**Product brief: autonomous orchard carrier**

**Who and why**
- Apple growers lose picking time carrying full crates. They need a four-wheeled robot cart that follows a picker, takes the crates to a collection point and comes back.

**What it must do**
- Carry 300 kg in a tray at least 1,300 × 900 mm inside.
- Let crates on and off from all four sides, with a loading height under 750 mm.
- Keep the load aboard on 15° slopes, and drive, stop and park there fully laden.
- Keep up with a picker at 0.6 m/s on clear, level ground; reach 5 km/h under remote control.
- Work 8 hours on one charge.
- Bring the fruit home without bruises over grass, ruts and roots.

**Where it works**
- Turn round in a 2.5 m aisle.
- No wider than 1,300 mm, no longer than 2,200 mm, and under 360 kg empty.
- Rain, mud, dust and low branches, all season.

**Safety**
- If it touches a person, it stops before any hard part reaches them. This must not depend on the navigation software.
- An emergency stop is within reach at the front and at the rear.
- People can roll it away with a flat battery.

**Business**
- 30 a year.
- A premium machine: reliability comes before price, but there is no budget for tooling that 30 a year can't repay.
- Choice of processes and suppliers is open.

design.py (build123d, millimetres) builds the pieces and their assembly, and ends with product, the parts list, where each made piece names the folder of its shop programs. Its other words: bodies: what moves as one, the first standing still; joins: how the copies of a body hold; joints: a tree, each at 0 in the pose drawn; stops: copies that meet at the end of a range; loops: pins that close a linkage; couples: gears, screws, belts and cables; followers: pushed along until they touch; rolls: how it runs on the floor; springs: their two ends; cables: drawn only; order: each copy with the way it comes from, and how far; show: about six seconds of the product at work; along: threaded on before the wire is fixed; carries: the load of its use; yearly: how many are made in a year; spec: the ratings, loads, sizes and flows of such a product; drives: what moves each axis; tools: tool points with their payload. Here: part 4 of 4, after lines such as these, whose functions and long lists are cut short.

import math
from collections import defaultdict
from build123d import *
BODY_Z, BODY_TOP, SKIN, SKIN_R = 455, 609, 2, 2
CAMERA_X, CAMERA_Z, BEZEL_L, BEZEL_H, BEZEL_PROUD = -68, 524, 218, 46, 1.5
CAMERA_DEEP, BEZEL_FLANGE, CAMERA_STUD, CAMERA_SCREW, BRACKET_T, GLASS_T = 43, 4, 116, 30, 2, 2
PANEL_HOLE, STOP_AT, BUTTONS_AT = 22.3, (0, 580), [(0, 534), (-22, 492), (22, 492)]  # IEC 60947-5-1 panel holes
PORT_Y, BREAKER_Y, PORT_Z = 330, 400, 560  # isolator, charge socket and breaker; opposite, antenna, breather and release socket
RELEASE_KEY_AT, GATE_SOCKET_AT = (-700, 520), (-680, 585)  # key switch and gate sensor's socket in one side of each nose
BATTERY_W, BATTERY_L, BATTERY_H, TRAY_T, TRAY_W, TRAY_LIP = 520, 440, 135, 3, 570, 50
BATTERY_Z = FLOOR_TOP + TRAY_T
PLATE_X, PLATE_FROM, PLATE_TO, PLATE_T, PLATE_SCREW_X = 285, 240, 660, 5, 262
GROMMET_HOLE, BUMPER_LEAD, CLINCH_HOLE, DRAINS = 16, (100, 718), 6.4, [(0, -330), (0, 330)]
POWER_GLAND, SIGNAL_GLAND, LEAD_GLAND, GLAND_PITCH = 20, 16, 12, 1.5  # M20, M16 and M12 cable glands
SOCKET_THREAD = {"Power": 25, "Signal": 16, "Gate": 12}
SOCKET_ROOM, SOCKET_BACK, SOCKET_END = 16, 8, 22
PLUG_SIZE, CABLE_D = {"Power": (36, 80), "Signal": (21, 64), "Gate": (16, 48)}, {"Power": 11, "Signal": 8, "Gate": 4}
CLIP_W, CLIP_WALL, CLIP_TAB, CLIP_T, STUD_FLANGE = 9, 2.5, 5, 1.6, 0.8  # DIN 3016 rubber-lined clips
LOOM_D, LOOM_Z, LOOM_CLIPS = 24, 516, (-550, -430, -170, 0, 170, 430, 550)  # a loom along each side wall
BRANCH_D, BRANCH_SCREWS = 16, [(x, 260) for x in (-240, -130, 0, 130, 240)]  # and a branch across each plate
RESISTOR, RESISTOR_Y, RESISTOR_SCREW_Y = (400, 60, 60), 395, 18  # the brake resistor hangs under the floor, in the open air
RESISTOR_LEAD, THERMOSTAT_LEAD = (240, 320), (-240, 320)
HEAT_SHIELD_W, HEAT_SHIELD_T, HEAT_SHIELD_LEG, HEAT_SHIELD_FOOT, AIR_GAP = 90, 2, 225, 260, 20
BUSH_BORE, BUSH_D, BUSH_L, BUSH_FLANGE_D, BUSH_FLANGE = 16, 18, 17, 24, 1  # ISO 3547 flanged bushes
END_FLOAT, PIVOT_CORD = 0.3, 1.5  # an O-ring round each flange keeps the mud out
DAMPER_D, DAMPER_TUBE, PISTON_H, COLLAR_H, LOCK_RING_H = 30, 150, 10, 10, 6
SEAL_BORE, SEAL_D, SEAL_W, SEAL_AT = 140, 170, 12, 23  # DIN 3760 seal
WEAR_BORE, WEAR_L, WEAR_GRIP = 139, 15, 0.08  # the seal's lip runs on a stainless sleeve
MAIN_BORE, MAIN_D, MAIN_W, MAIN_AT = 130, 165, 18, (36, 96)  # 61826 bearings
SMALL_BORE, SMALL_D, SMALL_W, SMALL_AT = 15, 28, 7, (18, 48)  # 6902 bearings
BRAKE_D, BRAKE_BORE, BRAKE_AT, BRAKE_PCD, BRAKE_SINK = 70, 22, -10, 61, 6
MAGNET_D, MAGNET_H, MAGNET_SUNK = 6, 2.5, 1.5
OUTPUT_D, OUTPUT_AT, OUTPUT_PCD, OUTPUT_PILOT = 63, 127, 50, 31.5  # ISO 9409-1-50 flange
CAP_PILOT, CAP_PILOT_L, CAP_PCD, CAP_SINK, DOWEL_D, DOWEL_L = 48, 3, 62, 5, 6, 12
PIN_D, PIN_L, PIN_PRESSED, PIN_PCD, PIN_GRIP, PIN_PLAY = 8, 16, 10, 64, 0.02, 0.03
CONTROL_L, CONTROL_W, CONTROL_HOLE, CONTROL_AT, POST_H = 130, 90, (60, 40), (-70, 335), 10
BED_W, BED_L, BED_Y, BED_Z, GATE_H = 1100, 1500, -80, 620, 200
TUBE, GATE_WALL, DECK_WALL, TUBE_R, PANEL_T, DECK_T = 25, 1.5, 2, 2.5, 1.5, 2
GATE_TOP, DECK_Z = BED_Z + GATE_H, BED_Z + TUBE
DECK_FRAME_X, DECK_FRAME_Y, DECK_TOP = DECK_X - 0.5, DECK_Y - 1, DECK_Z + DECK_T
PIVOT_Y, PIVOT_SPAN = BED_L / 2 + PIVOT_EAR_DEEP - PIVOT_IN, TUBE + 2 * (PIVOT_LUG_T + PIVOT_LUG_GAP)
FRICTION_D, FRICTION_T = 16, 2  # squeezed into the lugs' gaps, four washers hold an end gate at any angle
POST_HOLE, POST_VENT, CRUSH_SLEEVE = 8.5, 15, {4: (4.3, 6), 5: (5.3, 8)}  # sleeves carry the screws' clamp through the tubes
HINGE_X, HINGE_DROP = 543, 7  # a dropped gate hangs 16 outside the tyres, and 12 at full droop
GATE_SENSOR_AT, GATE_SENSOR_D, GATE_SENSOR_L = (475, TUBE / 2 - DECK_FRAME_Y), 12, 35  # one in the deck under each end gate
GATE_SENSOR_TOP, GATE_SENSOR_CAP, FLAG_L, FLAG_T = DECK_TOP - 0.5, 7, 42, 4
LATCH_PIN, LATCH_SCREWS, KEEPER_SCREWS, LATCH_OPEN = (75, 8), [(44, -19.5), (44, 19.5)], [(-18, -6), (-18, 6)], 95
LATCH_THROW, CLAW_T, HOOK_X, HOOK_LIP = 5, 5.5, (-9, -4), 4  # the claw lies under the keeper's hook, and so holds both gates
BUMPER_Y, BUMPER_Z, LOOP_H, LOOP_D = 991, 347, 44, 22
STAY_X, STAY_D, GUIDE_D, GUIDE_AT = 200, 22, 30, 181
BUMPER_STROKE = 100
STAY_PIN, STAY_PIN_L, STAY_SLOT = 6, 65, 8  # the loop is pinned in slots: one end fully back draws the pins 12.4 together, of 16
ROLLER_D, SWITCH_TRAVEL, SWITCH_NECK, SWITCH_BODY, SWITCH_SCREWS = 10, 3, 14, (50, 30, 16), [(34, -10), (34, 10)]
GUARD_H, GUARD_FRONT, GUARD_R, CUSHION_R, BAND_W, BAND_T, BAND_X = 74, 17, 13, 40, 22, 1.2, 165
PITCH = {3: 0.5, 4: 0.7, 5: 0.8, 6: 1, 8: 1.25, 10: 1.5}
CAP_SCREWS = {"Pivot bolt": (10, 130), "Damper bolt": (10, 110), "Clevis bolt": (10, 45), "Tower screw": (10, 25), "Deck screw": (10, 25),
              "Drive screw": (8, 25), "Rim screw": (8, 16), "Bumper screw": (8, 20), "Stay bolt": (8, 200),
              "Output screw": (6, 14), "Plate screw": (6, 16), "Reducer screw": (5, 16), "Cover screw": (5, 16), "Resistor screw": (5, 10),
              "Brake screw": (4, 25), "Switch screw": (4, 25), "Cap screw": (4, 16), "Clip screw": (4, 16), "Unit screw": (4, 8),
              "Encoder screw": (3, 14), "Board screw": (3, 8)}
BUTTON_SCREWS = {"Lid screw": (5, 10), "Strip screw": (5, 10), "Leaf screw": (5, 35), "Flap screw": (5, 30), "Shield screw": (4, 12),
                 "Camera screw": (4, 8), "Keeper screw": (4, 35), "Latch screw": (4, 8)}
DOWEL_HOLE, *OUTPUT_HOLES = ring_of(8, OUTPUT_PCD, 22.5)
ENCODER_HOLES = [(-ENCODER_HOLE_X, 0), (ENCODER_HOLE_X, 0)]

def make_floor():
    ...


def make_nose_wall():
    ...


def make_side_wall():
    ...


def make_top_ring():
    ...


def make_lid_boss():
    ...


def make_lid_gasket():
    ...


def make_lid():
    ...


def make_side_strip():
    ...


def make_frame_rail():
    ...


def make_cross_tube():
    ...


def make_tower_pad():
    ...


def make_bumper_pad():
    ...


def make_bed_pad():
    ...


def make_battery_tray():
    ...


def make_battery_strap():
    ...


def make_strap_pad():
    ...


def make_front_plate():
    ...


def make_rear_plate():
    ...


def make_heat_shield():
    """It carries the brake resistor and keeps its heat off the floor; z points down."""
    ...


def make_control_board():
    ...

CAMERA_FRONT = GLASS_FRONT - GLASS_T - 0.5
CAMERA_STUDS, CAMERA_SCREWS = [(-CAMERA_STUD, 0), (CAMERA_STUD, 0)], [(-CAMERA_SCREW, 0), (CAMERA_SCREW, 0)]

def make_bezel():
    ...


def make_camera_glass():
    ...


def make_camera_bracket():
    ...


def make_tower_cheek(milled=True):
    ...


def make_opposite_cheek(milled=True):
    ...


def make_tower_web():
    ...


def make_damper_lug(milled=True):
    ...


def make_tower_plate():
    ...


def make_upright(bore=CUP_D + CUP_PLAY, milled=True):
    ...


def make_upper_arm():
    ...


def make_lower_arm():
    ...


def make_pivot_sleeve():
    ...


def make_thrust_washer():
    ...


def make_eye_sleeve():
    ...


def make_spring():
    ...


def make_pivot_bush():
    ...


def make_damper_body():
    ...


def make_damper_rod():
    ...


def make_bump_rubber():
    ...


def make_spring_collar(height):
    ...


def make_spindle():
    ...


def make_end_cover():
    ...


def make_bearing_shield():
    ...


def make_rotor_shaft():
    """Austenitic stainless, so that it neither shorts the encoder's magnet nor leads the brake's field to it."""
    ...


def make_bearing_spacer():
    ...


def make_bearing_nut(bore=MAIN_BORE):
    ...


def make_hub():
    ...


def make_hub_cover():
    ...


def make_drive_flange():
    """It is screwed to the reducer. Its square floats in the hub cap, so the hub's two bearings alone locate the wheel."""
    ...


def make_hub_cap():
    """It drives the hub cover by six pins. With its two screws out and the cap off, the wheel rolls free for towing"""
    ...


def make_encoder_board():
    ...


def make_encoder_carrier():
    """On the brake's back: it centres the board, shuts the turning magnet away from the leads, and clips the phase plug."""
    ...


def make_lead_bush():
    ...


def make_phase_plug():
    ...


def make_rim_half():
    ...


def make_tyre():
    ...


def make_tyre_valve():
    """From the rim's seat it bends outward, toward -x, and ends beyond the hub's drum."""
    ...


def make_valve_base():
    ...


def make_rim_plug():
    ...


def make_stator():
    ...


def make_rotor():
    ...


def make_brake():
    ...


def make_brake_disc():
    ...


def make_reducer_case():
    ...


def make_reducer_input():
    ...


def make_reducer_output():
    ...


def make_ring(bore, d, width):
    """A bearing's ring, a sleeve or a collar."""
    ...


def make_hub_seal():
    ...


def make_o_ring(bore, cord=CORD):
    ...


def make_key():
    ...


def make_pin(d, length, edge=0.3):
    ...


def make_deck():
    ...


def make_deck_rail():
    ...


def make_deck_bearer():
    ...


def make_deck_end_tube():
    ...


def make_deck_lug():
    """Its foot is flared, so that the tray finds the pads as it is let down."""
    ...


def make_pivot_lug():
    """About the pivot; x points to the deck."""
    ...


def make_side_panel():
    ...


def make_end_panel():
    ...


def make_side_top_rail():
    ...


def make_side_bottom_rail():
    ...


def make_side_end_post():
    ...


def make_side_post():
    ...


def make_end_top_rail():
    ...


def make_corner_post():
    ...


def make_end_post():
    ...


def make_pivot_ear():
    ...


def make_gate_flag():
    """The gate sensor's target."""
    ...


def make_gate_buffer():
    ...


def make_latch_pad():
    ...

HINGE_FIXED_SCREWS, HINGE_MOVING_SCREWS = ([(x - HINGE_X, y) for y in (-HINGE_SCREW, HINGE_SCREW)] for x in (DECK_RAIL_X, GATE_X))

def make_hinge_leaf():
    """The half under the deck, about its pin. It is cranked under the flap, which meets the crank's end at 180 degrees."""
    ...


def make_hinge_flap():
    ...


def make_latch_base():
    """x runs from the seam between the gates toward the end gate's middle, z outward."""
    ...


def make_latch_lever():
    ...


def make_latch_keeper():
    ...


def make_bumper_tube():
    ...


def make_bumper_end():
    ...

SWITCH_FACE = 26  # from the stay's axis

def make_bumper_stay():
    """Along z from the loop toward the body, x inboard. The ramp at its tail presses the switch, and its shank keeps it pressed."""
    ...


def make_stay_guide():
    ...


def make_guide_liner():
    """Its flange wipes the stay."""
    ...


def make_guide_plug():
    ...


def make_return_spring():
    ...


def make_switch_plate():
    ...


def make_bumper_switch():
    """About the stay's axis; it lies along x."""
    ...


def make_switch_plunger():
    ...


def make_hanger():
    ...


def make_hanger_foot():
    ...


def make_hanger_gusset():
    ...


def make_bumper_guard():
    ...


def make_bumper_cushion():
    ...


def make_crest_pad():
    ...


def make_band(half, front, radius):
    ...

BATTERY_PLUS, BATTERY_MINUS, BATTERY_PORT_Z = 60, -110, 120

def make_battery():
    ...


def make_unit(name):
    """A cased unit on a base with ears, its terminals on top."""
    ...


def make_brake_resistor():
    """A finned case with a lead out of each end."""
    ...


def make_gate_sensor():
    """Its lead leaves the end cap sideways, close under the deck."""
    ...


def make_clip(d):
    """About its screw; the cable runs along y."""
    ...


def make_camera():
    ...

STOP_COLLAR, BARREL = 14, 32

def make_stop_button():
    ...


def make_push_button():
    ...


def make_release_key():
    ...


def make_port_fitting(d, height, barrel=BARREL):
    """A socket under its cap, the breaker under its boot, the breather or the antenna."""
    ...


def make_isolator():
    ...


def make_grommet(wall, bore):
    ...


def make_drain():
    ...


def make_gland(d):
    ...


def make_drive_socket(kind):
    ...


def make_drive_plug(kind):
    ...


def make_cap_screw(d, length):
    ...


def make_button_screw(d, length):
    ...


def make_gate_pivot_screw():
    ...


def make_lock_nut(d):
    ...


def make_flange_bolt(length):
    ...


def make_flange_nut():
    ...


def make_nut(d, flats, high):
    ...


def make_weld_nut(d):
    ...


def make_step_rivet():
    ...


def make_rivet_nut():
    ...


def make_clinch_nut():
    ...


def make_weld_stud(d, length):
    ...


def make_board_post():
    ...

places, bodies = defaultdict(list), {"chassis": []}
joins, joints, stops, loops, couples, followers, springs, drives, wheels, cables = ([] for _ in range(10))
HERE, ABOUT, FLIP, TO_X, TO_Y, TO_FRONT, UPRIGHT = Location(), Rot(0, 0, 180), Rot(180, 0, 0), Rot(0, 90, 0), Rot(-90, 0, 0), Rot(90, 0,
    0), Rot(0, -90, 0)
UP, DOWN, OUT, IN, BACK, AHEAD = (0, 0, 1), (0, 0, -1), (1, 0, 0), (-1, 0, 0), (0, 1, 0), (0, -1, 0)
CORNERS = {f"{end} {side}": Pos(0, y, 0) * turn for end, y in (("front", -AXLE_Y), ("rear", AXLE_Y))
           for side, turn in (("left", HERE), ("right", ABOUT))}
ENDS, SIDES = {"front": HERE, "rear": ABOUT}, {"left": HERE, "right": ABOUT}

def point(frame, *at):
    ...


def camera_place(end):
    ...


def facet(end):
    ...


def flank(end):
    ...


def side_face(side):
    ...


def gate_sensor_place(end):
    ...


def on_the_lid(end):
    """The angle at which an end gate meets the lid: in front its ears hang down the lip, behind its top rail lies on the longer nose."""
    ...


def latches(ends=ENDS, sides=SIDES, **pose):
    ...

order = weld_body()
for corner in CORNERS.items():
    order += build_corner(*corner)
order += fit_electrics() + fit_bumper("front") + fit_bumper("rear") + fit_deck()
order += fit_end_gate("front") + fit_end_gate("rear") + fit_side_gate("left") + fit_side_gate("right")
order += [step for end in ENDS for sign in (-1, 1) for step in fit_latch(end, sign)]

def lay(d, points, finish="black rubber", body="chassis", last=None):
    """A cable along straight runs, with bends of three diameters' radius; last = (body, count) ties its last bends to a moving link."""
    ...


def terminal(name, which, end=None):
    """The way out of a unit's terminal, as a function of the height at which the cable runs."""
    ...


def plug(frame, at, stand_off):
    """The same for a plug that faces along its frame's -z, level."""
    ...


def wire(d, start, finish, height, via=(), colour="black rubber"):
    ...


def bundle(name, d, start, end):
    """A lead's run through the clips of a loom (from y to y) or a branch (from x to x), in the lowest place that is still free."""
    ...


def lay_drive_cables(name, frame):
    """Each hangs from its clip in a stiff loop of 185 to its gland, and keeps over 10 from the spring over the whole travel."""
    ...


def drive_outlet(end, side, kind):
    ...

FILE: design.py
def lay_harness():
    """Every lead that passes the battery runs in a loom, clear of the straps."""
    red, grey, level = "red rubber", "grey rubber", BATTERY_Z + BATTERY_PORT_Z
    fork, tip, mouth = 205, 295, 575  # where a branch leaves a loom, where it ends, and where a loom ends
    pole = lambda x, s: plug(Pos(x, s * (BATTERY_L / 2 + 8), level) * (TO_FRONT if s > 0 else TO_Y), (0, 0, 0), 57)
    switch = lambda x: plug(side_face("left") * Pos(PORT_Y + x, PORT_Z), (0, 0, -SKIN - 36), 45)
    breaker = lambda x: plug(side_face("left") * Pos(BREAKER_Y + x, PORT_Z), (0, 0, -BARREL), 40)
    relay, board = (lambda which: terminal("Safety relay", which)), (lambda which: terminal("Control board", which))
    to_relay = lambda d, y: bundle("left", d, y, fork) + bundle("rear", d, tip, -50) + [(-75, 270)]
    to_board = lambda d, y, x: bundle("right", d, y, -fork) + bundle("front", d, -tip, x) + [(x + 10, -270)]

    def out_of_resistor(x, y):
        z = BODY_Z - AIR_GAP - HEAT_SHIELD_T - RESISTOR[2] / 2
        return lambda height: [(math.copysign(RESISTOR[0] / 2, x), RESISTOR_Y, z), (x, RESISTOR_Y, z), (x, y, z), (x, y, BODY_Z), (x, y, height)]

    wire(9, pole(BATTERY_PLUS, 1), terminal("Main fuse", "in"), level, colour=red)
    wire(9, pole(BATTERY_MINUS, 1), terminal("Minus bar", "battery"), level)
    wire(9, terminal("Main fuse", "out"), switch(-15), 585, [(225, PORT_Y - 15)], red)
    wire(9, terminal("Contactor", "in"), switch(15), 592, [(225, PORT_Y + 15)], red)
    wire(9, terminal("Contactor", "out"), terminal("Motor controller", "plus", "rear"), 592, colour=red)
    wire(9, terminal("Contactor", "out"), terminal("Motor controller", "plus", "front"), 604, [(280, 270), *bundle("left", 9, fork, -470)], red)
    wire(9, terminal("Minus bar", "rear"), terminal("Motor controller", "minus", "rear"), 578)
    wire(9, terminal("Minus bar", "front"), terminal("Motor controller", "minus", "front"), 578,
         [(100, 255, 562), (270, 255, 562), *bundle("left", 9, fork, -460), (60, -440)])
    wire(5, terminal("Contactor", "in"), breaker(-5), 577, colour=red)
    wire(4, breaker(5), terminal("Precharge resistor", "in"), 556, colour=red)
    wire(4, terminal("Precharge resistor", "out"), terminal("Contactor", "out"), 574, [(85, 410)], red)
    for converter, height in (("Converter 24 V", 574), ("Converter 12 V", 600)):
        wire(4, breaker(5), terminal(converter, "plus"), height, [(200, 335)], red)
        wire(4, terminal("Minus bar", "loads"), terminal(converter, "minus"), 556)
    wire(5, terminal("Motor controller", "plus", "rear"), terminal("Brake chopper", "plus"), 570, colour=red)
    wire(5, terminal("Motor controller", "minus", "rear"), terminal("Brake chopper", "minus"), 564)
    wire(7, lambda height: out_of_resistor(*RESISTOR_LEAD)(535), terminal("Brake chopper", "out"), 560, [(240, 460, 535)])
    wire(4, out_of_resistor(*THERMOSTAT_LEAD), relay("thermostat"), 578, colour=grey)
    wire(6, pole(BATTERY_PLUS, -1), plug(side_face("left") * Pos(-PORT_Y, PORT_Z), (0, 0, -BARREL), 60), level, [(200, -PORT_Y + 45)], red)
    wire(6, relay("rear drives"), terminal("Motor controller", "enable", "rear"), 590, colour=grey)
    wire(6, relay("front drives"), terminal("Motor controller", "enable", "front"), 590, [(-265, 340), *bundle("right", 6, fork, -460)], grey)
    wire(6, relay("brakes"), board("supply"), 598, [(-270, 310), *to_board(6, fork, 70)])
    wire(5, terminal("Converter 12 V", "out"), terminal("Computer", "power"), 590, [(-270, 260), *bundle("right", 5, fork, -fork), (-270, -260)])
    wire(5, terminal("Converter 24 V", "out"), relay("supply"), 584)
    wire(4, relay("coil"), terminal("Contactor", "coil"), 606)
    wire(4, relay("way clear"), terminal("Computer", "way clear"), 604, [(-280, 290), *bundle("right", 4, fork, -fork), (-275, -250)], grey)
    wire(4, terminal("Radio", "enable"), relay("remote"), 600, [(280, -260, 545), *to_relay(4, -fork)], grey)
    wire(4, plug(side_face("right") * Pos(BREAKER_Y, PORT_Z), (0, 0, -BARREL), 40), board("release"), 580, [(-245, -385)], red)
    wire(4, board("computer"), terminal("Computer", "bus"), 584, colour=grey)
    wire(4, board("bus"), terminal("Motor controller", "bus in", "front"), 560, colour=grey)
    wire(4, terminal("Motor controller", "bus in", "rear"), terminal("Motor controller", "bus out", "front"), 570,
         [(-100, 600), *bundle("right", 4, mouth, -mouth), (-100, -600)], grey)
    wire(4, pole(BATTERY_MINUS, -1), terminal("Motor controller", "bus in", "front"), level, [(-40, -300)], grey)
    wire(4, terminal("Inertial sensor", "data"), terminal("Computer", "imu"), 596, colour=grey)
    wire(4, terminal("Radio", "data"), terminal("Computer", "radio"), 590, colour=grey)
    wire(3, terminal("Radio", "antenna"), plug(side_face("right") * Pos(PORT_Y, PORT_Z), (0, 0, -10), 25), 545,
         [(275, -300), *bundle("front", 3, 265, -265)])
    lens = lambda end: plug(camera_place(end), (0, 0, CAMERA_FRONT - CAMERA_DEEP), 50)
    wire(5, lens("front"), terminal("Computer", "front camera"), 592, [(CAMERA_X, -670), (-230, -620)], grey)
    wire(5, lens("rear"), terminal("Computer", "rear camera"), 592,
         [(250, 675, 524), *bundle("left", 5, mouth, -fork), *bundle("front", 5, tip, -160), (-170, -245)], grey)
    for end, s in (("front", -1), ("rear", 1)):
        button = lambda at: plug(facet(end), (*at, -BARREL), 35)
        inward = lambda z: [point(ENDS[end], 290, -675, z)]
        relayward = lambda d, z: inward(z) + to_relay(d, -mouth) if s < 0 else [(-235, 640)]
        boardward = lambda d: inward(524) + (to_board(d, mouth, 20) if s > 0 else bundle("left", d, -mouth, -410) + [(260, -420)])
        wire(4, button(STOP_AT), relay(f"{end} stop"), 582, relayward(4, 560), grey)
        wire(3, button(BUTTONS_AT[0]), relay("reset"), 576, relayward(3, 534), grey)
        for k, start in enumerate([*map(button, BUTTONS_AT[1:]), plug(flank(end), (*RELEASE_KEY_AT, -BARREL), 22)]):
            wire(3, start, board(f"{end} buttons"), 556 + 4 * k, boardward(3), grey)
        wire(4, plug(flank(end), (*GATE_SOCKET_AT, -SOCKET_BACK), 35), relay(f"{end} gate"), 594, to_relay(4, -mouth) if s < 0 else [], grey)
        sensor, socket = gate_sensor_place(end), flank(end) * Pos(*GATE_SOCKET_AT)
        lay(CABLE_D["Gate"], [point(sensor, 0, 0, -GATE_SENSOR_L - GATE_SENSOR_CAP / 2)]
            + [point(socket, 0, 0, PLUG_SIZE["Gate"][1] + z) for z in (25, 0)])
        for sign in (-1, 1):
            x, y = sign * BUMPER_LEAD[0], -BUMPER_LEAD[1]
            lead = [point(ENDS[end], *p) for p in ((sign * (STAY_X - SWITCH_FACE - SWITCH_BODY[0]), y, BUMPER_Z), (x, y, BUMPER_Z),
                                                   (x, y, BODY_Z), (x, y, 586 if s > 0 else 530))]
            route = [] if s > 0 else to_relay(6, -mouth) if sign > 0 else bundle("right", 6, -mouth, fork) + [(-270, 280)]
            wire(6, lambda height: lead, relay(f"{end} bumper"), 586, route)
    for name, frame in CORNERS.items():
        end, side = name.split()
        route = [] if end == "front" else [(-30, -280), *bundle("front", 4, -60, -tip), *bundle("right", 4, -fork, 470), (-100, 465)]
        wire(4, board(name), drive_outlet(end, side, "Signal"), 566, route, grey)
        lay_drive_cables(name, frame)


lay_harness()


def copies(name, piece):
    return [at * piece for at in places[name]]


if __name__ == "__main__":
    assembly = Compound(children=[
        *copies("Floor", make_floor()),  # Floor
        *copies("Nose wall", make_nose_wall()),  # Nose wall
        *copies("Side wall", make_side_wall()),  # Side wall
        *copies("Top ring", make_top_ring()),  # Top ring
        *copies("Lid boss", make_lid_boss()),  # Lid boss
        *copies("Frame rail", make_frame_rail()),  # Frame rail
        *copies("Cross tube", make_cross_tube()),  # Cross tube
        *copies("Tower pad", make_tower_pad()),  # Tower pad
        *copies("Bumper pad", make_bumper_pad()),  # Bumper pad
        *copies("Bed pad", make_bed_pad()),  # Bed pad
        *copies("Battery tray", make_battery_tray()),  # Battery tray
        *copies("Side strip", make_side_strip()),  # Side strip
        *copies("Lid", make_lid()),  # Lid
        *copies("Lid gasket", make_lid_gasket()),  # Lid gasket
        *copies("Bezel", make_bezel()),  # Bezel
        *copies("Camera bracket", make_camera_bracket()),  # Camera bracket
        *copies("Front plate", make_front_plate()),  # Front plate
        *copies("Rear plate", make_rear_plate()),  # Rear plate
        *copies("Heat shield", make_heat_shield()),  # Heat shield
        *copies("Control board", make_control_board()),  # Control board
        *copies("Battery strap", make_battery_strap()),  # Battery strap
        *copies("Strap pad", make_strap_pad()),  # Strap pad
        *copies("Tower cheek", make_tower_cheek()),  # Tower cheek
        *copies("Opposite cheek", make_opposite_cheek()),  # Opposite cheek
        *copies("Tower web", make_tower_web()),  # Tower web
        *copies("Damper lug", make_damper_lug()),  # Damper lug
        *copies("Tower plate", make_tower_plate()),  # Tower plate
        *copies("Upright", make_upright()),  # Upright
        *copies("Upper arm", make_upper_arm()),  # Upper arm
        *copies("Lower arm", make_lower_arm()),  # Lower arm
        *copies("Pivot sleeve", make_pivot_sleeve()),  # Pivot sleeve
        *copies("Thrust washer", make_thrust_washer()),  # Thrust washer
        *copies("Eye sleeve", make_eye_sleeve()),  # Eye sleeve
        *copies("Spring", make_spring()),  # Spring
        *copies("Spindle", make_spindle()),  # Spindle
        *copies("End cover", make_end_cover()),  # End cover
        *copies("Bearing shield", make_bearing_shield()),  # Bearing shield
        *copies("Rotor shaft", make_rotor_shaft()),  # Rotor shaft
        *copies("Bearing spacer", make_bearing_spacer()),  # Bearing spacer
        *copies("Bearing nut", make_bearing_nut()),  # Bearing nut
        *copies("Drive flange", make_drive_flange()),  # Drive flange
        *copies("Encoder carrier", make_encoder_carrier()),  # Encoder carrier
        *copies("Encoder board", make_encoder_board()),  # Encoder board
        *copies("Hub", make_hub()),  # Hub
        *copies("Hub cover", make_hub_cover()),  # Hub cover
        *copies("Hub cap", make_hub_cap()),  # Hub cap
        *copies("Rim half", make_rim_half()),  # Rim half
        *copies("Deck", make_deck()),  # Deck
        *copies("Deck rail", make_deck_rail()),  # Deck rail
        *copies("Deck bearer", make_deck_bearer()),  # Deck bearer
        *copies("Deck end tube", make_deck_end_tube()),  # Deck end tube
        *copies("Deck lug", make_deck_lug()),  # Deck lug
        *copies("Pivot lug", make_pivot_lug()),  # Pivot lug
        *copies("Side panel", make_side_panel()),  # Side panel
        *copies("Side top rail", make_side_top_rail()),  # Side top rail
        *copies("Side bottom rail", make_side_bottom_rail()),  # Side bottom rail
        *copies("Side end post", make_side_end_post()),  # Side end post
        *copies("Side post", make_side_post()),  # Side post
        *copies("End panel", make_end_panel()),  # End panel
        *copies("End top rail", make_end_top_rail()),  # End top rail
        *copies("Corner post", make_corner_post()),  # Corner post
        *copies("End post", make_end_post()),  # End post
        *copies("Pivot ear", make_pivot_ear()),  # Pivot ear
        *copies("Gate flag", make_gate_flag()),  # Gate flag
        *copies("Latch pad", make_latch_pad()),  # Latch pad
        *copies("Bumper end", make_bumper_end()),  # Bumper end
        *copies("Bumper tube", make_bumper_tube()),  # Bumper tube
        *copies("Bumper stay", make_bumper_stay()),  # Bumper stay
        *copies("Stay guide", make_stay_guide()),  # Stay guide
        *copies("Guide liner", make_guide_liner()),  # Guide liner
        *copies("Guide plug", make_guide_plug()),  # Guide plug
        *copies("Switch plate", make_switch_plate()),  # Switch plate
        *copies("Return spring", make_return_spring()),  # Return spring
        *copies("Hanger", make_hanger()),  # Hanger
        *copies("Hanger foot", make_hanger_foot()),  # Hanger foot
        *copies("Hanger gusset", make_hanger_gusset()),  # Hanger gusset
        *copies("Tyre", make_tyre()),  # Tyre
        *copies("Tyre valve", make_tyre_valve()),  # Tyre valve
        *copies("Valve base", make_valve_base()),  # Valve base
        *copies("Stator", make_stator()),  # Stator
        *copies("Rotor", make_rotor()),  # Rotor
        *copies("Brake", make_brake()),  # Brake
        *copies("Brake disc", make_brake_disc()),  # Brake disc
        *copies("Reducer case", make_reducer_case()),  # Reducer case
        *copies("Reducer input", make_reducer_input()),  # Reducer input
        *copies("Reducer output", make_reducer_output()),  # Reducer output
        *copies("Hub seal", make_hub_seal()),  # Hub seal
        *copies("Key", make_key()),  # Key
        *copies("Pivot bush", make_pivot_bush()),  # Pivot bush
        *copies("Damper body", make_damper_body()),  # Damper body
        *copies("Damper rod", make_damper_rod()),  # Damper rod

        *copies("Hinge leaf", make_hinge_leaf()),  # Hinge leaf
        *copies("Hinge flap", make_hinge_flap()),  # Hinge flap
        *copies("Latch base", make_latch_base()),  # Latch base
        *copies("Latch lever", make_latch_lever()),  # Latch lever
        *copies("Latch keeper", make_latch_keeper()),  # Latch keeper
        *copies("Bumper guard", make_bumper_guard()),  # Bumper guard
        *copies("Bumper cushion", make_bumper_cushion()),  # Bumper cushion
        *copies("Battery", make_battery()),  # Battery
        *copies("Camera", make_camera()),  # Camera
        *copies("Stop button", make_stop_button()),  # Stop button
        *copies("Push button", make_push_button()),  # Push button
        *copies("Release key", make_release_key()),  # Release key
        *copies("Gate sensor", make_gate_sensor()),  # Gate sensor
        *copies("Isolator", make_isolator()),  # Isolator
        *copies("Bumper switch", make_bumper_switch()),  # Bumper switch
        *copies("Switch plunger", make_switch_plunger()),  # Switch plunger
        *copies("Crest pad", make_crest_pad()),  # Crest pad
        *copies("Bump rubber", make_bump_rubber()),  # Bump rubber
        *copies("Gate buffer", make_gate_buffer()),  # Gate buffer
        *copies("Lead bush", make_lead_bush()),  # Lead bush
        *copies("Phase plug", make_phase_plug()),  # Phase plug
        *copies("Rim plug", make_rim_plug()),  # Rim plug
        *copies("Camera glass", make_camera_glass()),  # Camera glass
        *copies("Drain", make_drain()),  # Drain
        *copies("Step rivet", make_step_rivet()),  # Step rivet
        *copies("Power socket", make_drive_socket("Power")),  # Power socket
        *copies("Signal socket", make_drive_socket("Signal")),  # Signal socket
        *copies("Power plug", make_drive_plug("Power")),  # Power plug
        *copies("Signal plug", make_drive_plug("Signal")),  # Signal plug
        *copies("Gate socket", make_drive_socket("Gate")),  # Gate socket
        *copies("Gate plug", make_drive_plug("Gate")),  # Gate plug
        *copies("Power clip", make_clip(CABLE_D["Power"])),  # Power clip
        *copies("Signal clip", make_clip(CABLE_D["Signal"])),  # Signal clip
        *copies("Loom clip", make_clip(LOOM_D)),  # Loom clip
        *copies("Branch clip", make_clip(BRANCH_D)),  # Branch clip
        *copies("Gate pivot screw", make_gate_pivot_screw()),  # Gate pivot screw
        *copies("Rivet nut", make_rivet_nut()),  # Rivet nut
        *copies("Clinch nut", make_clinch_nut()),  # Clinch nut
        *copies("Weld stud", make_weld_stud(4, 14)),  # Weld stud
        *copies("Floor stud", make_weld_stud(6, 16)),  # Floor stud
        *copies("Board post", make_board_post()),  # Board post
        *copies("Stay pin", make_ring(3.6, STAY_PIN, STAY_PIN_L)),  # Stay pin
        *copies("Friction washer", make_ring(8.2, FRICTION_D, FRICTION_T)),  # Friction washer
        *copies("Hinge sleeve", make_ring(*CRUSH_SLEEVE[5], TUBE)),  # Hinge sleeve
        *copies("Keeper sleeve", make_ring(*CRUSH_SLEEVE[4], TUBE)),  # Keeper sleeve
        *copies("Spring collar", make_spring_collar(COLLAR_H)),  # Spring collar
        *copies("Lock ring", make_spring_collar(LOCK_RING_H)),  # Lock ring
        *copies("Motor bearing inner", make_ring(SMALL_BORE, 19.2, SMALL_W)),  # Motor bearing inner
        *copies("Motor bearing outer", make_ring(19.6, SMALL_D, SMALL_W)),  # Motor bearing outer
        *copies("Hub bearing inner", make_ring(MAIN_BORE, 147.4, MAIN_W)),  # Hub bearing inner
        *copies("Hub bearing outer", make_ring(147.6, MAIN_D, MAIN_W)),  # Hub bearing outer
        *copies("Hub O-ring", make_o_ring(161.5)),  # Hub O-ring
        *copies("End O-ring", make_o_ring(129.5)),  # End O-ring
        *copies("Cap O-ring", make_o_ring(CAP_PILOT)),  # Cap O-ring
        *copies("Pivot seal", make_o_ring(BUSH_FLANGE_D, PIVOT_CORD)),  # Pivot seal
        *copies("Encoder magnet", make_pin(MAGNET_D, MAGNET_H)),  # Encoder magnet
        *copies("Dowel", make_pin(DOWEL_D, DOWEL_L)),  # Dowel
        *copies("Drive pin", make_pin(PIN_D, PIN_L, 0.8)),  # Drive pin
        *copies("Guard band", make_band(GUARD_H / 2, GUARD_FRONT, GUARD_R)),  # Guard band
        *copies("Cushion band", make_band(CUSHION_R, CUSHION_R, CUSHION_R - 2)),  # Cushion band
        *copies("Stop collar", make_ring(PANEL_HOLE, 36, STOP_COLLAR)),  # Stop collar
        *copies("Charge socket", make_port_fitting(34, 18)),  # Charge socket
        *copies("Release socket", make_port_fitting(28, 14)),  # Release socket
        *copies("Branch breaker", make_port_fitting(28, 20)),  # Branch breaker
        *copies("Breather", make_port_fitting(28, 12, 10)),  # Breather
        *copies("Panel nut", make_nut(22, 27, 4)),  # Panel nut
        *copies("Power gland", make_gland(POWER_GLAND)),  # Power gland
        *copies("Signal gland", make_gland(SIGNAL_GLAND)),  # Signal gland
        *copies("Lead gland", make_gland(LEAD_GLAND)),  # Lead gland
        *copies("Gland nut", make_nut(LEAD_GLAND, 15, 4)),  # Gland nut
        *copies("Resistor gland", make_gland(SIGNAL_GLAND)),  # Resistor gland
        *copies("Resistor gland nut", make_nut(SIGNAL_GLAND, 19, 4)),  # Resistor gland nut
        *copies("Sensor nut", make_nut(GATE_SENSOR_D, 17, 4)),  # Sensor nut
        *copies("Bumper nut", make_weld_nut(8)),  # Bumper nut
        *copies("Stay nut", make_nut(8, 13, 4)),  # Stay nut
        *copies("Rim nut", make_flange_nut()),  # Rim nut
        *copies("Floor nut", make_flange_nut()),  # Floor nut
        *copies("Gate nut", make_lock_nut(6)),  # Gate nut
        *copies("Antenna", make_port_fitting(40, 14, 10)),  # Antenna
        *copies("Wear sleeve", make_ring(WEAR_BORE, SEAL_BORE, WEAR_L)),  # Wear sleeve
        *copies("Plate grommet", make_grommet(PLATE_T, 12)),  # Plate grommet
        *copies("Weld nut", make_weld_nut(10)),  # Weld nut
        *copies("Pivot nut", make_lock_nut(10)),  # Pivot nut
        *copies("Small nut", make_lock_nut(4)),  # Small nut
        *copies("Motor controller", make_unit("Motor controller")),  # Motor controller
        *copies("Computer", make_unit("Computer")),  # Computer
        *copies("Inertial sensor", make_unit("Inertial sensor")),  # Inertial sensor
        *copies("Radio", make_unit("Radio")),  # Radio
        *copies("Main fuse", make_unit("Main fuse")),  # Main fuse
        *copies("Brake chopper", make_unit("Brake chopper")),  # Brake chopper
        *copies("Brake resistor", make_brake_resistor()),  # Brake resistor
        *copies("Contactor", make_unit("Contactor")),  # Contactor
        *copies("Precharge resistor", make_unit("Precharge resistor")),  # Precharge resistor
        *copies("Minus bar", make_unit("Minus bar")),  # Minus bar
        *copies("Converter 12 V", make_unit("Converter 12 V")),  # Converter 12 V
        *copies("Converter 24 V", make_unit("Converter 24 V")),  # Converter 24 V
        *copies("Safety relay", make_unit("Safety relay")),  # Safety relay
        *copies("Pivot bolt", make_cap_screw(*CAP_SCREWS["Pivot bolt"])),  # Pivot bolt
        *copies("Damper bolt", make_cap_screw(*CAP_SCREWS["Damper bolt"])),  # Damper bolt
        *copies("Clevis bolt", make_cap_screw(*CAP_SCREWS["Clevis bolt"])),  # Clevis bolt
        *copies("Tower screw", make_cap_screw(*CAP_SCREWS["Tower screw"])),  # Tower screw
        *copies("Deck screw", make_cap_screw(*CAP_SCREWS["Deck screw"])),  # Deck screw
        *copies("Drive screw", make_cap_screw(*CAP_SCREWS["Drive screw"])),  # Drive screw
        *copies("Rim screw", make_cap_screw(*CAP_SCREWS["Rim screw"])),  # Rim screw
        *copies("Bumper screw", make_cap_screw(*CAP_SCREWS["Bumper screw"])),  # Bumper screw
        *copies("Rim bolt", make_flange_bolt(16)),  # Rim bolt
        *copies("Output screw", make_cap_screw(*CAP_SCREWS["Output screw"])),  # Output screw
        *copies("Plate screw", make_cap_screw(*CAP_SCREWS["Plate screw"])),  # Plate screw
        *copies("Reducer screw", make_cap_screw(*CAP_SCREWS["Reducer screw"])),  # Reducer screw
        *copies("Cover screw", make_cap_screw(*CAP_SCREWS["Cover screw"])),  # Cover screw
        *copies("Stay bolt", make_cap_screw(*CAP_SCREWS["Stay bolt"])),  # Stay bolt
        *copies("Switch screw", make_cap_screw(*CAP_SCREWS["Switch screw"])),  # Switch screw
        *copies("Cap screw", make_cap_screw(*CAP_SCREWS["Cap screw"])),  # Cap screw
        *copies("Clip screw", make_cap_screw(*CAP_SCREWS["Clip screw"])),  # Clip screw
        *copies("Resistor screw", make_cap_screw(*CAP_SCREWS["Resistor screw"])),  # Resistor screw
        *copies("Encoder screw", make_cap_screw(*CAP_SCREWS["Encoder screw"])),  # Encoder screw
        *copies("Brake screw", make_cap_screw(*CAP_SCREWS["Brake screw"])),  # Brake screw
        *copies("Unit screw", make_cap_screw(*CAP_SCREWS["Unit screw"])),  # Unit screw
        *copies("Board screw", make_cap_screw(*CAP_SCREWS["Board screw"])),  # Board screw
        *copies("Lid screw", make_button_screw(*BUTTON_SCREWS["Lid screw"])),  # Lid screw
        *copies("Strip screw", make_button_screw(*BUTTON_SCREWS["Strip screw"])),  # Strip screw
        *copies("Leaf screw", make_button_screw(*BUTTON_SCREWS["Leaf screw"])),  # Leaf screw
        *copies("Flap screw", make_button_screw(*BUTTON_SCREWS["Flap screw"])),  # Flap screw
        *copies("Shield screw", make_button_screw(*BUTTON_SCREWS["Shield screw"])),  # Shield screw
        *copies("Camera screw", make_button_screw(*BUTTON_SCREWS["Camera screw"])),  # Camera screw
        *copies("Keeper screw", make_button_screw(*BUTTON_SCREWS["Keeper screw"])),  # Keeper screw
        *copies("Latch screw", make_button_screw(*BUTTON_SCREWS["Latch screw"])),  # Latch screw
    ])

STEEL, S355, ALU, SHEET_ALU, STAINLESS = "mild steel S235", "structural steel S355", "aluminium 6061-T6", "aluminium 5052-H32", "stainless steel 303"
SLEEVE_STEEL = "stainless steel 420"  # 1.4021 +QT800, quenched and tempered as sold; the sleeves go in greased
RED, BLACK, ANODISED, BRIGHT = "#d80f12 paint", "#101012 paint", "#26272a anodised aluminium", "aluminium"


def made(material, finish, *names):
    return {name: {"folder": name.lower().replace(" ", "_"), "material": material, "finish": finish} for name in names}


def bought(what, material, finish, grams, *threads):
    return {"bought": what, "material": material, "finish": finish,
            "grams": grams} | ({"threads": [t for some in threads for t in some]} if threads else {})


def thread(d, z0, z1, at=((0, 0),), male=False, pitch=None):
    return [{"male": male, "d": d, "pitch": pitch or PITCH[d], "from": [x, y, z0], "to": [x, y, z1]} for x, y in at]


def barrel(z0, z1):
    return thread(22, z0, z1, male=True, pitch=1)


def connector(kind, rating, socket_grams, plug_grams):
    d = SOCKET_THREAD[kind]
    return {f"{kind} socket": bought(f"round panel socket, keyed, IP67, {rating}, sealed M{d} x 1.5 rear thread", "zinc", "nickel", socket_grams,
                                     thread(d, 0, -SOCKET_BACK, male=True, pitch=GLAND_PITCH), thread(d, 6, SOCKET_END, male=True, pitch=1)),
            f"{kind} plug": bought(f"round cable plug, keyed, IP67, {rating}, with cable clamp", "zinc", "nickel", plug_grams,
                                   thread(d, 8, SOCKET_END, pitch=1))}


MOTOR = "frameless brushless motor 48 V 1200 W, 2.7 Nm at 4200 rpm, 4.8 Nm peak, with Hall sensors and a winding thermistor"
BRAKE = "spring-applied twin-disc brake 24 V 10 W, 5 Nm, for emergency stops, sets in 20 ms, tapped for an encoder"
REDUCER = "two-stage planetary reducer 70:1, size 90, 170 Nm, 310 Nm peak, 510 Nm at an emergency stop, flange output, without motor adaptor"
DAMPER = "oil damper for a coil-over spring, 248 between eyes, stroke 30, with rebound cushion and polyurethane bump rubber"
SWITCH = "roller plunger limit switch, IP67, two positive-opening NC contacts, 24 V 3 A"
HUB_BEARING, HINGE, LATCH = "deep groove ball bearing 61826-2RS C3, 130 x 165 x 18", "stainless drop-side hinge, 8 mm pin", "stainless over-centre toggle latch with safety catch, adjustable, holds 2000 N"

product = {
    "name": "Autonomous orchard carrier",
    "yearly": 30,
    "pieces": {
        **made(STEEL, RED, "Floor", "Nose wall", "Side wall", "Top ring", "Lid boss", "Frame rail", "Cross tube", "Tower pad", "Bumper pad",
               "Bed pad", "Battery tray"),
        **made(SHEET_ALU, BRIGHT, "Side strip"),
        **made(SHEET_ALU, BLACK, "Lid"),
        **made("foam", "black rubber", "Lid gasket"),
        **made(ALU, "#46484b anodised aluminium", "Bezel"),
        **made(SHEET_ALU, BRIGHT, "Camera bracket", "Front plate", "Rear plate", "Heat shield"),
        **made("FR4", "green plastic", "Control board"),
        **made(STEEL, "zinc steel", "Battery strap"),
        **made("foam", "black rubber", "Strap pad"),
        **made(S355, BLACK, "Tower cheek", "Opposite cheek", "Tower web", "Damper lug", "Tower plate", "Upright"),
        **made(ALU, ANODISED, "Upper arm", "Lower arm"),
        **made(SLEEVE_STEEL, "stainless steel", "Pivot sleeve"),
        **made(STAINLESS, "stainless steel", "Thrust washer"),
        **made(SLEEVE_STEEL, "stainless steel", "Eye sleeve"),
        **made("spring steel", BLACK, "Spring"),
        **made(ALU, ANODISED, "Spindle", "End cover"),
        **made(ALU, BRIGHT, "Bearing shield"),
        **made(STAINLESS, "stainless steel", "Rotor shaft"),
        **made(ALU, BRIGHT, "Bearing spacer"),
        **made(S355, "blackened steel", "Bearing nut"),
        **made("alloy steel 42CrMo4", "blackened steel", "Drive flange", "Hub cap"),
        **made("PA12", "black plastic", "Encoder carrier"),
        **made("FR4", "green plastic", "Encoder board"),
        **made(ALU, ANODISED, "Hub", "Hub cover"),
        **made(S355, BLACK, "Rim half"),
        **made(STEEL, BLACK, "Deck", "Deck rail", "Deck bearer", "Deck end tube", "Deck lug", "Pivot lug", "Side panel", "Side top rail",
               "Side bottom rail", "Side end post", "Side post", "End panel", "End top rail", "Corner post", "End post", "Pivot ear", "Gate flag",
               "Latch pad"),
        **made("aluminium 6061-T4", BRIGHT, "Bumper end"),
        **made("aluminium 6061-T6", BRIGHT, "Bumper tube", "Bumper stay", "Stay guide", "Guide plug"),
        **made("acetal (POM)", "grey plastic", "Guide liner"),
        **made("stainless steel 304", "stainless steel", "Return spring"),
        **made(SHEET_ALU, BRIGHT, "Switch plate", "Hanger", "Hanger foot", "Hanger gusset"),
        # Bought units are drawn by their outer sizes and mountings
        "Tyre": bought("lug tyre 120/80-10 with tube, 450 x 120, 212 kg", "rubber NR", "#333333 rubber", 5200),
        "Tyre valve": bought("bent tube valve TR87", "brass C360", "nickel", 13),
        "Valve base": bought("bent tube valve TR87", "rubber EPDM", "black rubber", 0.5),
        "Rim plug": bought("blanking plug 11.5", "rubber EPDM", "black rubber", 1),
        "Stator": bought(MOTOR, "electrical steel M270-35A", "copper", 950),
        "Rotor": bought(MOTOR, "steel", "steel", 420),
        "Brake": bought(BRAKE, "steel", "zinc steel", 480, thread(3, BRAKE_AT, BRAKE_AT + 7, ENCODER_HOLES)),
        "Brake disc": bought(BRAKE, "steel", "steel", 115),
        "Reducer case": bought(REDUCER, "steel", "blackened steel", 2300),
        "Reducer input": bought(REDUCER, "steel", "steel", 140),
        "Reducer output": bought(REDUCER, "steel", "steel", 900, thread(6, OUTPUT_AT, OUTPUT_AT - 12, OUTPUT_HOLES)),
        "Motor bearing inner": {"bought": "BEARING 6902"},
        "Motor bearing outer": {"bought": "BEARING 6902"},
        "Hub bearing inner": bought(HUB_BEARING, "bearing steel 100Cr6", "steel", 420),
        "Hub bearing outer": bought(HUB_BEARING, "bearing steel 100Cr6", "steel", 480),
        "Hub seal": bought("double-lip shaft seal 140 x 170 x 12", "rubber NBR", "black rubber", 120),
        "Wear sleeve": bought("shaft wear sleeve 139 x 140 x 15", "stainless steel 304", "stainless steel", 26),
        "Hub O-ring": {"bought": "ORING 161.5x2"},
        "End O-ring": {"bought": "ORING 129.5x2"},
        "Cap O-ring": {"bought": "ORING 48x2"},
        "Pivot seal": {"bought": "ORING 24x1.5"},
        "Key": bought("parallel key DIN 6885 A 4 x 4 x 12", "steel C45", "steel", 1.4),
        "Encoder magnet": bought("encoder magnet 6 x 2.5, diametrically magnetised, N35SH", "neodymium", "nickel", 0.5),
        "Phase plug": bought("keyed three-pole plug with its socket, 30 A, 60 A peak", "PA6 V0", "#e8c41a plastic", 10),
        "Lead bush": bought("push-in grommet sleeve 16 x 14 x 6", "silicone", "black rubber", 0.5),
        "Dowel": {"bought": "ISO2338 6x12"},
        "Drive pin": {"bought": "ISO2338 8x16"},
        "Pivot bush": bought("flanged plain bush 16 x 18 x 17, dry-running fibre-reinforced polymer, 80 MPa", "PA6-GF30", "dark grey plastic", 1.6),
        "Damper body": bought(DAMPER, "steel", "blackened steel", 420, thread(DAMPER_D, -20, -80, male=True, pitch=1.5)),
        "Damper rod": bought(DAMPER, "steel", "blackened steel", 240),
        "Bump rubber": bought(DAMPER, "TPU", "black rubber", 16),
        "Spring collar": bought("spring preload collar M30 x 1.5", ALU, ANODISED, 29, thread(DAMPER_D, 0, COLLAR_H, pitch=1.5)),
        "Lock ring": bought("lock ring M30 x 1.5", ALU, ANODISED, 17, thread(DAMPER_D, 0, LOCK_RING_H, pitch=1.5)),
        "Hinge leaf": bought(HINGE, "stainless steel 304", "stainless steel", 125, thread(5, HINGE_DROP, 0, HINGE_FIXED_SCREWS)),
        "Hinge flap": bought(HINGE, "stainless steel 304", "stainless steel", 70, thread(5, HINGE_DROP, 0, HINGE_MOVING_SCREWS)),
        "Latch base": bought(LATCH, "stainless steel 304", "stainless steel", 48),
        "Latch lever": bought(LATCH, "stainless steel 304", "stainless steel", 64),
        "Latch keeper": bought("stainless hooked catch plate for a toggle latch", "stainless steel 304", "stainless steel", 14),
        "Gate buffer": bought("push-in rubber buffer 16 x 3.3, for an 8 mm hole", "rubber EPDM", "black rubber", 1),
        "Friction washer": bought("rubber friction washer 16 x 8.2 x 2, 70 Shore A", "rubber EPDM", "black rubber", 0.4),
        "Bumper guard": bought("foam edge guard profile, cut to length", "foam", "#f6a81c rubber", 120),
        "Crest pad": bought("foam guard strip 24 x 18, cut to length and tapered", "foam", "#f6a81c rubber", 12),
        "Bumper switch": bought(SWITCH, "zinc", "black paint", 110),
        "Switch plunger": bought(SWITCH, "stainless steel 304", "stainless steel", 14),
        "Stay pin": bought("spring pin ISO 8752 6 x 65", "stainless spring steel 301", "stainless steel", 9),
        "Bumper cushion": bought("half-round foam guard profile 80, cut to length", "foam", "#f6a81c rubber", 110),
        "Guard band": bought("hook-and-loop band 22 wide", "fabric", "black fabric", 4),
        "Cushion band": bought("hook-and-loop band 22 wide, long", "fabric", "black fabric", 5),
        "Battery": bought("LiFePO4 battery pack 51.2 V 100 Ah with protection board (BMS), thermistors, fused charge port and CAN", "steel",
                          "#2c3e55 paint", 42000),
        "Motor controller": bought("dual brushless motor controller 48 V, 2 x 30 A, 2 x 45 A peak, 24 V logic, CAN, safe torque off, encoder outputs",
                                   ALU, BRIGHT, 950),
        "Brake chopper": bought("fused braking chopper, switches at 57.5 V, 30 A", ALU, BRIGHT, 110),
        "Brake resistor": bought("finned aluminium-clad braking resistor 2 ohm 800 W, IP65, with a 130 C NC thermostat on a lead of its own", ALU,
                                 BRIGHT, 2600),
        "Computer": bought("fanless GPU computer 12 V 30 W, with isolated digital outputs", ALU, ANODISED, 1300),
        "Inertial sensor": bought("inertial sensor module, USB 5 V 0.3 W", ALU, "#d0651f paint", 40),
        "Radio": bought("remote control receiver with a two-channel hold-to-run output, USB 5 V 0.5 W", "ABS", "black plastic", 50),
        "Main fuse": bought("bolt-in fuse 150 A 58 V in its holder", "PA6-GF30 V0", "black plastic", 110),
        "Branch breaker": bought("push-to-reset panel circuit breaker 10 A 65 V with boot, IP67", "PA6-GF30 V0", "black plastic", 35, barrel(-1, -BARREL)),
        "Release socket": bought("two-pole panel socket 24 V 5 A with cap, IP67", "PA6-GF30 V0", "black plastic", 30, barrel(-1, -BARREL)),
        "Contactor": bought("sealed DC contactor 200 A with mirror contact, coil 24 V 2 W", "PA6-GF30 V0", "black plastic", 420),
        "Precharge resistor": bought("precharge resistor 470 ohm 25 W", ALU, "brass", 30),
        "Minus bar": bought("insulated bus bar 200 A", "PA6-GF30 V0", "black plastic", 130),
        "Converter 12 V": bought("DC-DC converter 48 V to 12 V, 100 W, fused", ALU, BRIGHT, 290),
        "Converter 24 V": bought("DC-DC converter 48 V to 24 V, 100 W, fused, with output diode", ALU, BRIGHT, 290),
        "Safety relay": bought("configurable two-channel safety relay with speed and direction monitor, 24 V, 6 A contacts", "PA6 V0", "#e8c41a plastic", 450),
        "Camera": bought("stereo camera, USB 5 V 2 W", ALU, "#0c0c0e plastic", 240, thread(4, -CAMERA_DEEP, 8 - CAMERA_DEEP, CAMERA_SCREWS)),
        "Camera glass": bought("anti-reflection cover glass 192 x 30 x 2", "glass", "clear", 28),
        "Stop button": bought("emergency stop switch 22 mm, IP65, two NC contacts, 24 V 3 A", "PA6", "#d3202a plastic", 55, barrel(-1, -BARREL)),
        "Stop collar": bought("yellow collar for a 22 mm emergency stop", "PA6", "#f6a81c plastic", 10),
        "Push button": bought("stainless push button switch 22 mm, IP67, two NO contacts, 24 V 3 A", "stainless steel 304", "stainless steel", 40,
                              barrel(-1, -BARREL)),
        "Release key": bought("key switch 22 mm, IP67, two NO contacts, 24 V 3 A, the key comes out only when off", "zinc", "nickel", 70,
                              barrel(-1, -BARREL)),
        "Gate sensor": bought("inductive safety sensor M12 x 1, flush, range 4 mm, two outputs, 24 V 0.5 W, IP67, side lead", "stainless steel 304",
                              "stainless steel", 25, thread(GATE_SENSOR_D, 0, -GATE_SENSOR_L, male=True, pitch=1)),
        "Sensor nut": bought("sensor lock nut M12 x 1", "brass C360", "nickel", 4, thread(GATE_SENSOR_D, 0, 4, pitch=1)),
        "Isolator": bought("battery isolator switch 60 V 200 A, IP67", "PA6-GF30 V0", "#d3202a plastic", 210, barrel(-1, 10)),
        "Charge socket": bought("charge socket 60 V 20 A with cap, IP67", "PA6-GF30 V0", "black plastic", 50, barrel(-1, -BARREL)),
        "Breather": bought("membrane breather vent M22", "PA6", "black plastic", 10, barrel(-1, -10)),
        "Antenna": bought("puck antenna 2.4 GHz, IP67, M22 bush", "ASA", "black plastic", 30, barrel(-1, -10)),
        "Panel nut": bought("panel nut M22 x 1", "brass C360", "nickel", 8, thread(22, 0, 4, pitch=1)),
        "Power gland": bought("cable gland M20 x 1.5, for 6 to 12 mm, IP68", "PA6", "black plastic", 12,
                              thread(POWER_GLAND, 0, -8, male=True, pitch=GLAND_PITCH)),
        "Signal gland": {"bought": "GLAND M16"},
        "Lead gland": {"bought": "GLAND M12"},
        "Gland nut": bought("gland lock nut M12 x 1.5", "brass C360", "nickel", 3, thread(LEAD_GLAND, 0, 4, pitch=GLAND_PITCH)),
        "Resistor gland": {"bought": "GLAND M16"},
        "Resistor gland nut": bought("gland lock nut M16 x 1.5", "brass C360", "nickel", 4, thread(SIGNAL_GLAND, 0, 4, pitch=GLAND_PITCH)),
        "Drain": bought("one-way drain plug M12 x 1.5, IP66", "PA6", "black plastic", 3, thread(LEAD_GLAND, 0, -8, male=True, pitch=GLAND_PITCH)),
        **connector("Power", "three poles, 50 A", 80, 190),
        **connector("Signal", "twelve poles, 2 A", 25, 50),
        **connector("Gate", "four poles, 2 A", 14, 22),
        **{f"{kind} clip": bought(f"rubber-lined cable clip DIN 3016, {d} x {CLIP_W}", "stainless steel 304", "stainless steel", grams)
           for kind, d, grams in (("Power", CABLE_D["Power"], 4), ("Signal", CABLE_D["Signal"], 3), ("Loom", LOOM_D, 8), ("Branch", BRANCH_D, 6))},
        "Plate grommet": bought("cable grommet 16 x 12", "rubber EPDM", "black rubber", 2),
        "Hinge sleeve": bought("steel spacer sleeve 8 x 5.3 x 25", STEEL, BLACK, 5.5),
        "Keeper sleeve": bought("steel spacer sleeve 6 x 4.3 x 25", STEEL, BLACK, 2.7),
        "Weld nut": bought("hexagon weld nut DIN 929 M10", STEEL, "steel", 10, thread(10, -1, 7)),
        "Bumper nut": bought("hexagon weld nut DIN 929 M8", STEEL, "steel", 5, thread(8, -1, 5.5)),
        "Gate pivot screw": bought("shoulder screw ISO 7379 8 x 40, M6", "stainless steel 304", "stainless steel", 23,
                                   thread(6, -PIVOT_SPAN, -PIVOT_SPAN - 11, male=True)),
        "Weld stud": bought("weld stud ISO 13918 PT M4 x 14", STEEL, "steel", 1.4, thread(4, 1, 14, male=True)),
        "Floor stud": bought("weld stud ISO 13918 PT M6 x 16", STEEL, "steel", 3.6, thread(6, 1, 16, male=True)),
        "Rim bolt": bought("hexagon flange bolt DIN 6921 M6 x 16, 8.8", "bolt steel 23MnB4", "zinc steel", 8, thread(6, -1, -16, male=True)),
        **{name: bought("flange lock nut DIN 6926 M6", "bolt steel 23MnB4", "zinc steel", 4, thread(6, 0, 9)) for name in ("Rim nut", "Floor nut")},
        "Step rivet": bought("closed-end blind rivet 4 x 8, coated with the body", STEEL, RED, 1),
        "Rivet nut": bought("blind rivet nut M6", STEEL, "zinc steel", 4, thread(6, -3, -12)),
        "Board post": bought("hexagon spacer M3 x 10, male and female", "brass C360", "brass", 2, thread(3, 0, -5, male=True),
                             thread(3, POST_H, POST_H - 7)),
        "Clinch nut": {"bought": "CLINCH M5"},
        "Pivot nut": {"bought": "ISO7040 M10"},
        "Stay nut": {"bought": "ISO4035 M8"},
        "Gate nut": {"bought": "ISO7040 M6"},
        "Small nut": {"bought": "ISO10511 M4"},
        # Bearing nuts and screws without a lock nut get medium threadlocker, which also seals those that pass the body's skin; it is not listed
        **{name: {"bought": f"ISO4762 M{d}x{length}", "finish": "zinc steel"} for name, (d, length) in CAP_SCREWS.items()},
        **{name: {"bought": f"ISO7380 M{d}x{length}", "finish": "zinc steel"} for name, (d, length) in BUTTON_SCREWS.items()},
    },
    "bodies": bodies,
    "joins": joins,
    "joints": joints,
    "stops": stops,
    "loops": loops,
    "couples": couples,
    "followers": followers,
    "springs": springs,
    # At 92% in the gearing a motor gives 174 Nm, 309 at peak. Laden, a 15 degree climb asks 121 Nm a wheel, and 167 of the most loaded one. A turn on
    # the spot asks 215 for some seconds, and on 15 degrees 283 of the side that drives uphill. Parked there a wheel needs 89, and in a stop
    # downhill a front tyre grips with 345; its brake gives 350.
    "drives": drives,
    "rolls": {"along": list(AHEAD), "wheels": wheels},
    "tools": [{"on": "Deck-1", "at": [0, BED_Y, DECK_TOP], "payload_kg": 300}],
    "carries": [{"on": ["Deck-1"], "newtons": 2950}],
    # Rails
    #   51.2 V, 80 A, held to 150 A peak by the controllers: battery > 150 A fuse > isolator > contactor > two motor controllers, in 25 mm2;
    #     return by the minus bar. What a full or cold battery refuses in braking, 29 A at most, the chopper sends into the resistor under
    #     the floor: 550 W down 15 degrees, laden, which warm it by 90 K in 40 m and leave the body cool
    #   51.2 V, 5 A: isolator > 10 A breaker, reset from outside > both converters, and the precharge resistor across the contactor, in 2.5 mm2
    #   24 V, 4 A: converter > safety relay and control board, which feeds the controllers' logic through the bus cable;
    #     one contact of the relay feeds the contactor's coil, another the brakes, which have no other feed.
    #     With a flat battery the release socket feeds this rail, ahead of the relay
    #   12 V, 8 A: converter > computer, which gives 5 V by USB to cameras, inertial sensor and radio
    #   57 V, 12 A: outside charger > charge socket > the battery's charge port; no mains comes on board
    #   A cable to a converter's output, the resistor, a sensor, switch, button, brake or socket holds both poles
    # Loads and inputs
    #   motors, 24 A rated and 43 A peak each: the controller over their axle, by a screened 3 x 4 mm2 cable and a 50 A plug in the tower
    #   encoders (RS-422), Hall sensors and winding thermistors, 5 V: the same controller, by a screened twelve-core cable and a plug of its own
    #   brakes, 0.4 A each: four switches on the control board, by a 4 mm lead to two cores of that cable
    #   two stop buttons: a closed two-channel loop into the safety relay, which takes the torque off, drops the contactor and sets all brakes
    #   four bumper switches: a closed two-channel loop at each end; the relay takes the torque off and sets the brakes, and after a reset
    #     lets the wheels turn only away from a bumper that is still pressed, at 0.2 m/s
    #   the resistor's thermostat, a closed loop into the relay: at 130 C it stops the carrier on its brakes, and the resistor stays connected
    #   two gate sensors, two channels each into the relay: with an end gate open the wheels turn only under the remote's hold-to-run key,
    #     at 0.25 m/s
    #   the relay reads all four encoders from the controllers and trips above 0.25 m/s, unless that key is down or the computer pulses
    #     two outputs: one while its camera sees the way clear for 1.5 m, for 0.5 m/s; both if the slope is also under 3 degrees, for 0.7
    #   the upper push button at each end resets the relay, which closes the contactor only with its mirror contact shut and the bus precharged.
    #     Controllers and control board see the stop and clear their commands, so that a reset starts nothing
    #   the lower push buttons are inputs of the control board. To push the carrier, the key at one end is turned and both buttons there are held;
    #     the relay then feeds the brakes and leaves the torque off. A stop button, a bumper or more than 0.25 m/s sets them again
    #   CAN joins computer, control board, controllers and battery
    "cables": cables,
    "order": order,
    "show": [
        *({"move": {"roll": 200 * k} | {f"{name} spring travel": 12 if name == lifted else 0 for name in CORNERS}, "seconds": 0.4}
          for k, lifted in enumerate([*CORNERS, None], 1)),
        *({"move": {f"{end} bumper": stroke for end in ENDS}, "seconds": 0.3} for stroke in (BUMPER_STROKE, 0)),
        {"move": latches(slide=LATCH_THROW), "seconds": 0.2},
        {"move": latches(turn=LATCH_OPEN), "seconds": 0.3},
        {"move": {f"{end} gate": on_the_lid(end) for end in ENDS}, "seconds": 0.6},
        {"move": {f"{side} gate": 180 for side in SIDES}, "seconds": 0.7},
        {"move": {f"{name} gate": 0 for name in (*ENDS, *SIDES)}, "seconds": 0.7},
        {"move": latches(turn=0), "seconds": 0.3},
        {"move": latches(slide=0), "seconds": 0.2},
        {"move": {"roll": 0}, "seconds": 1.5},
    ],
    "spec": {"size": [1140, 2065, GATE_TOP], "grams": 315000, "volts": 51.2, "watts": 450, "run_hours": 8},
}
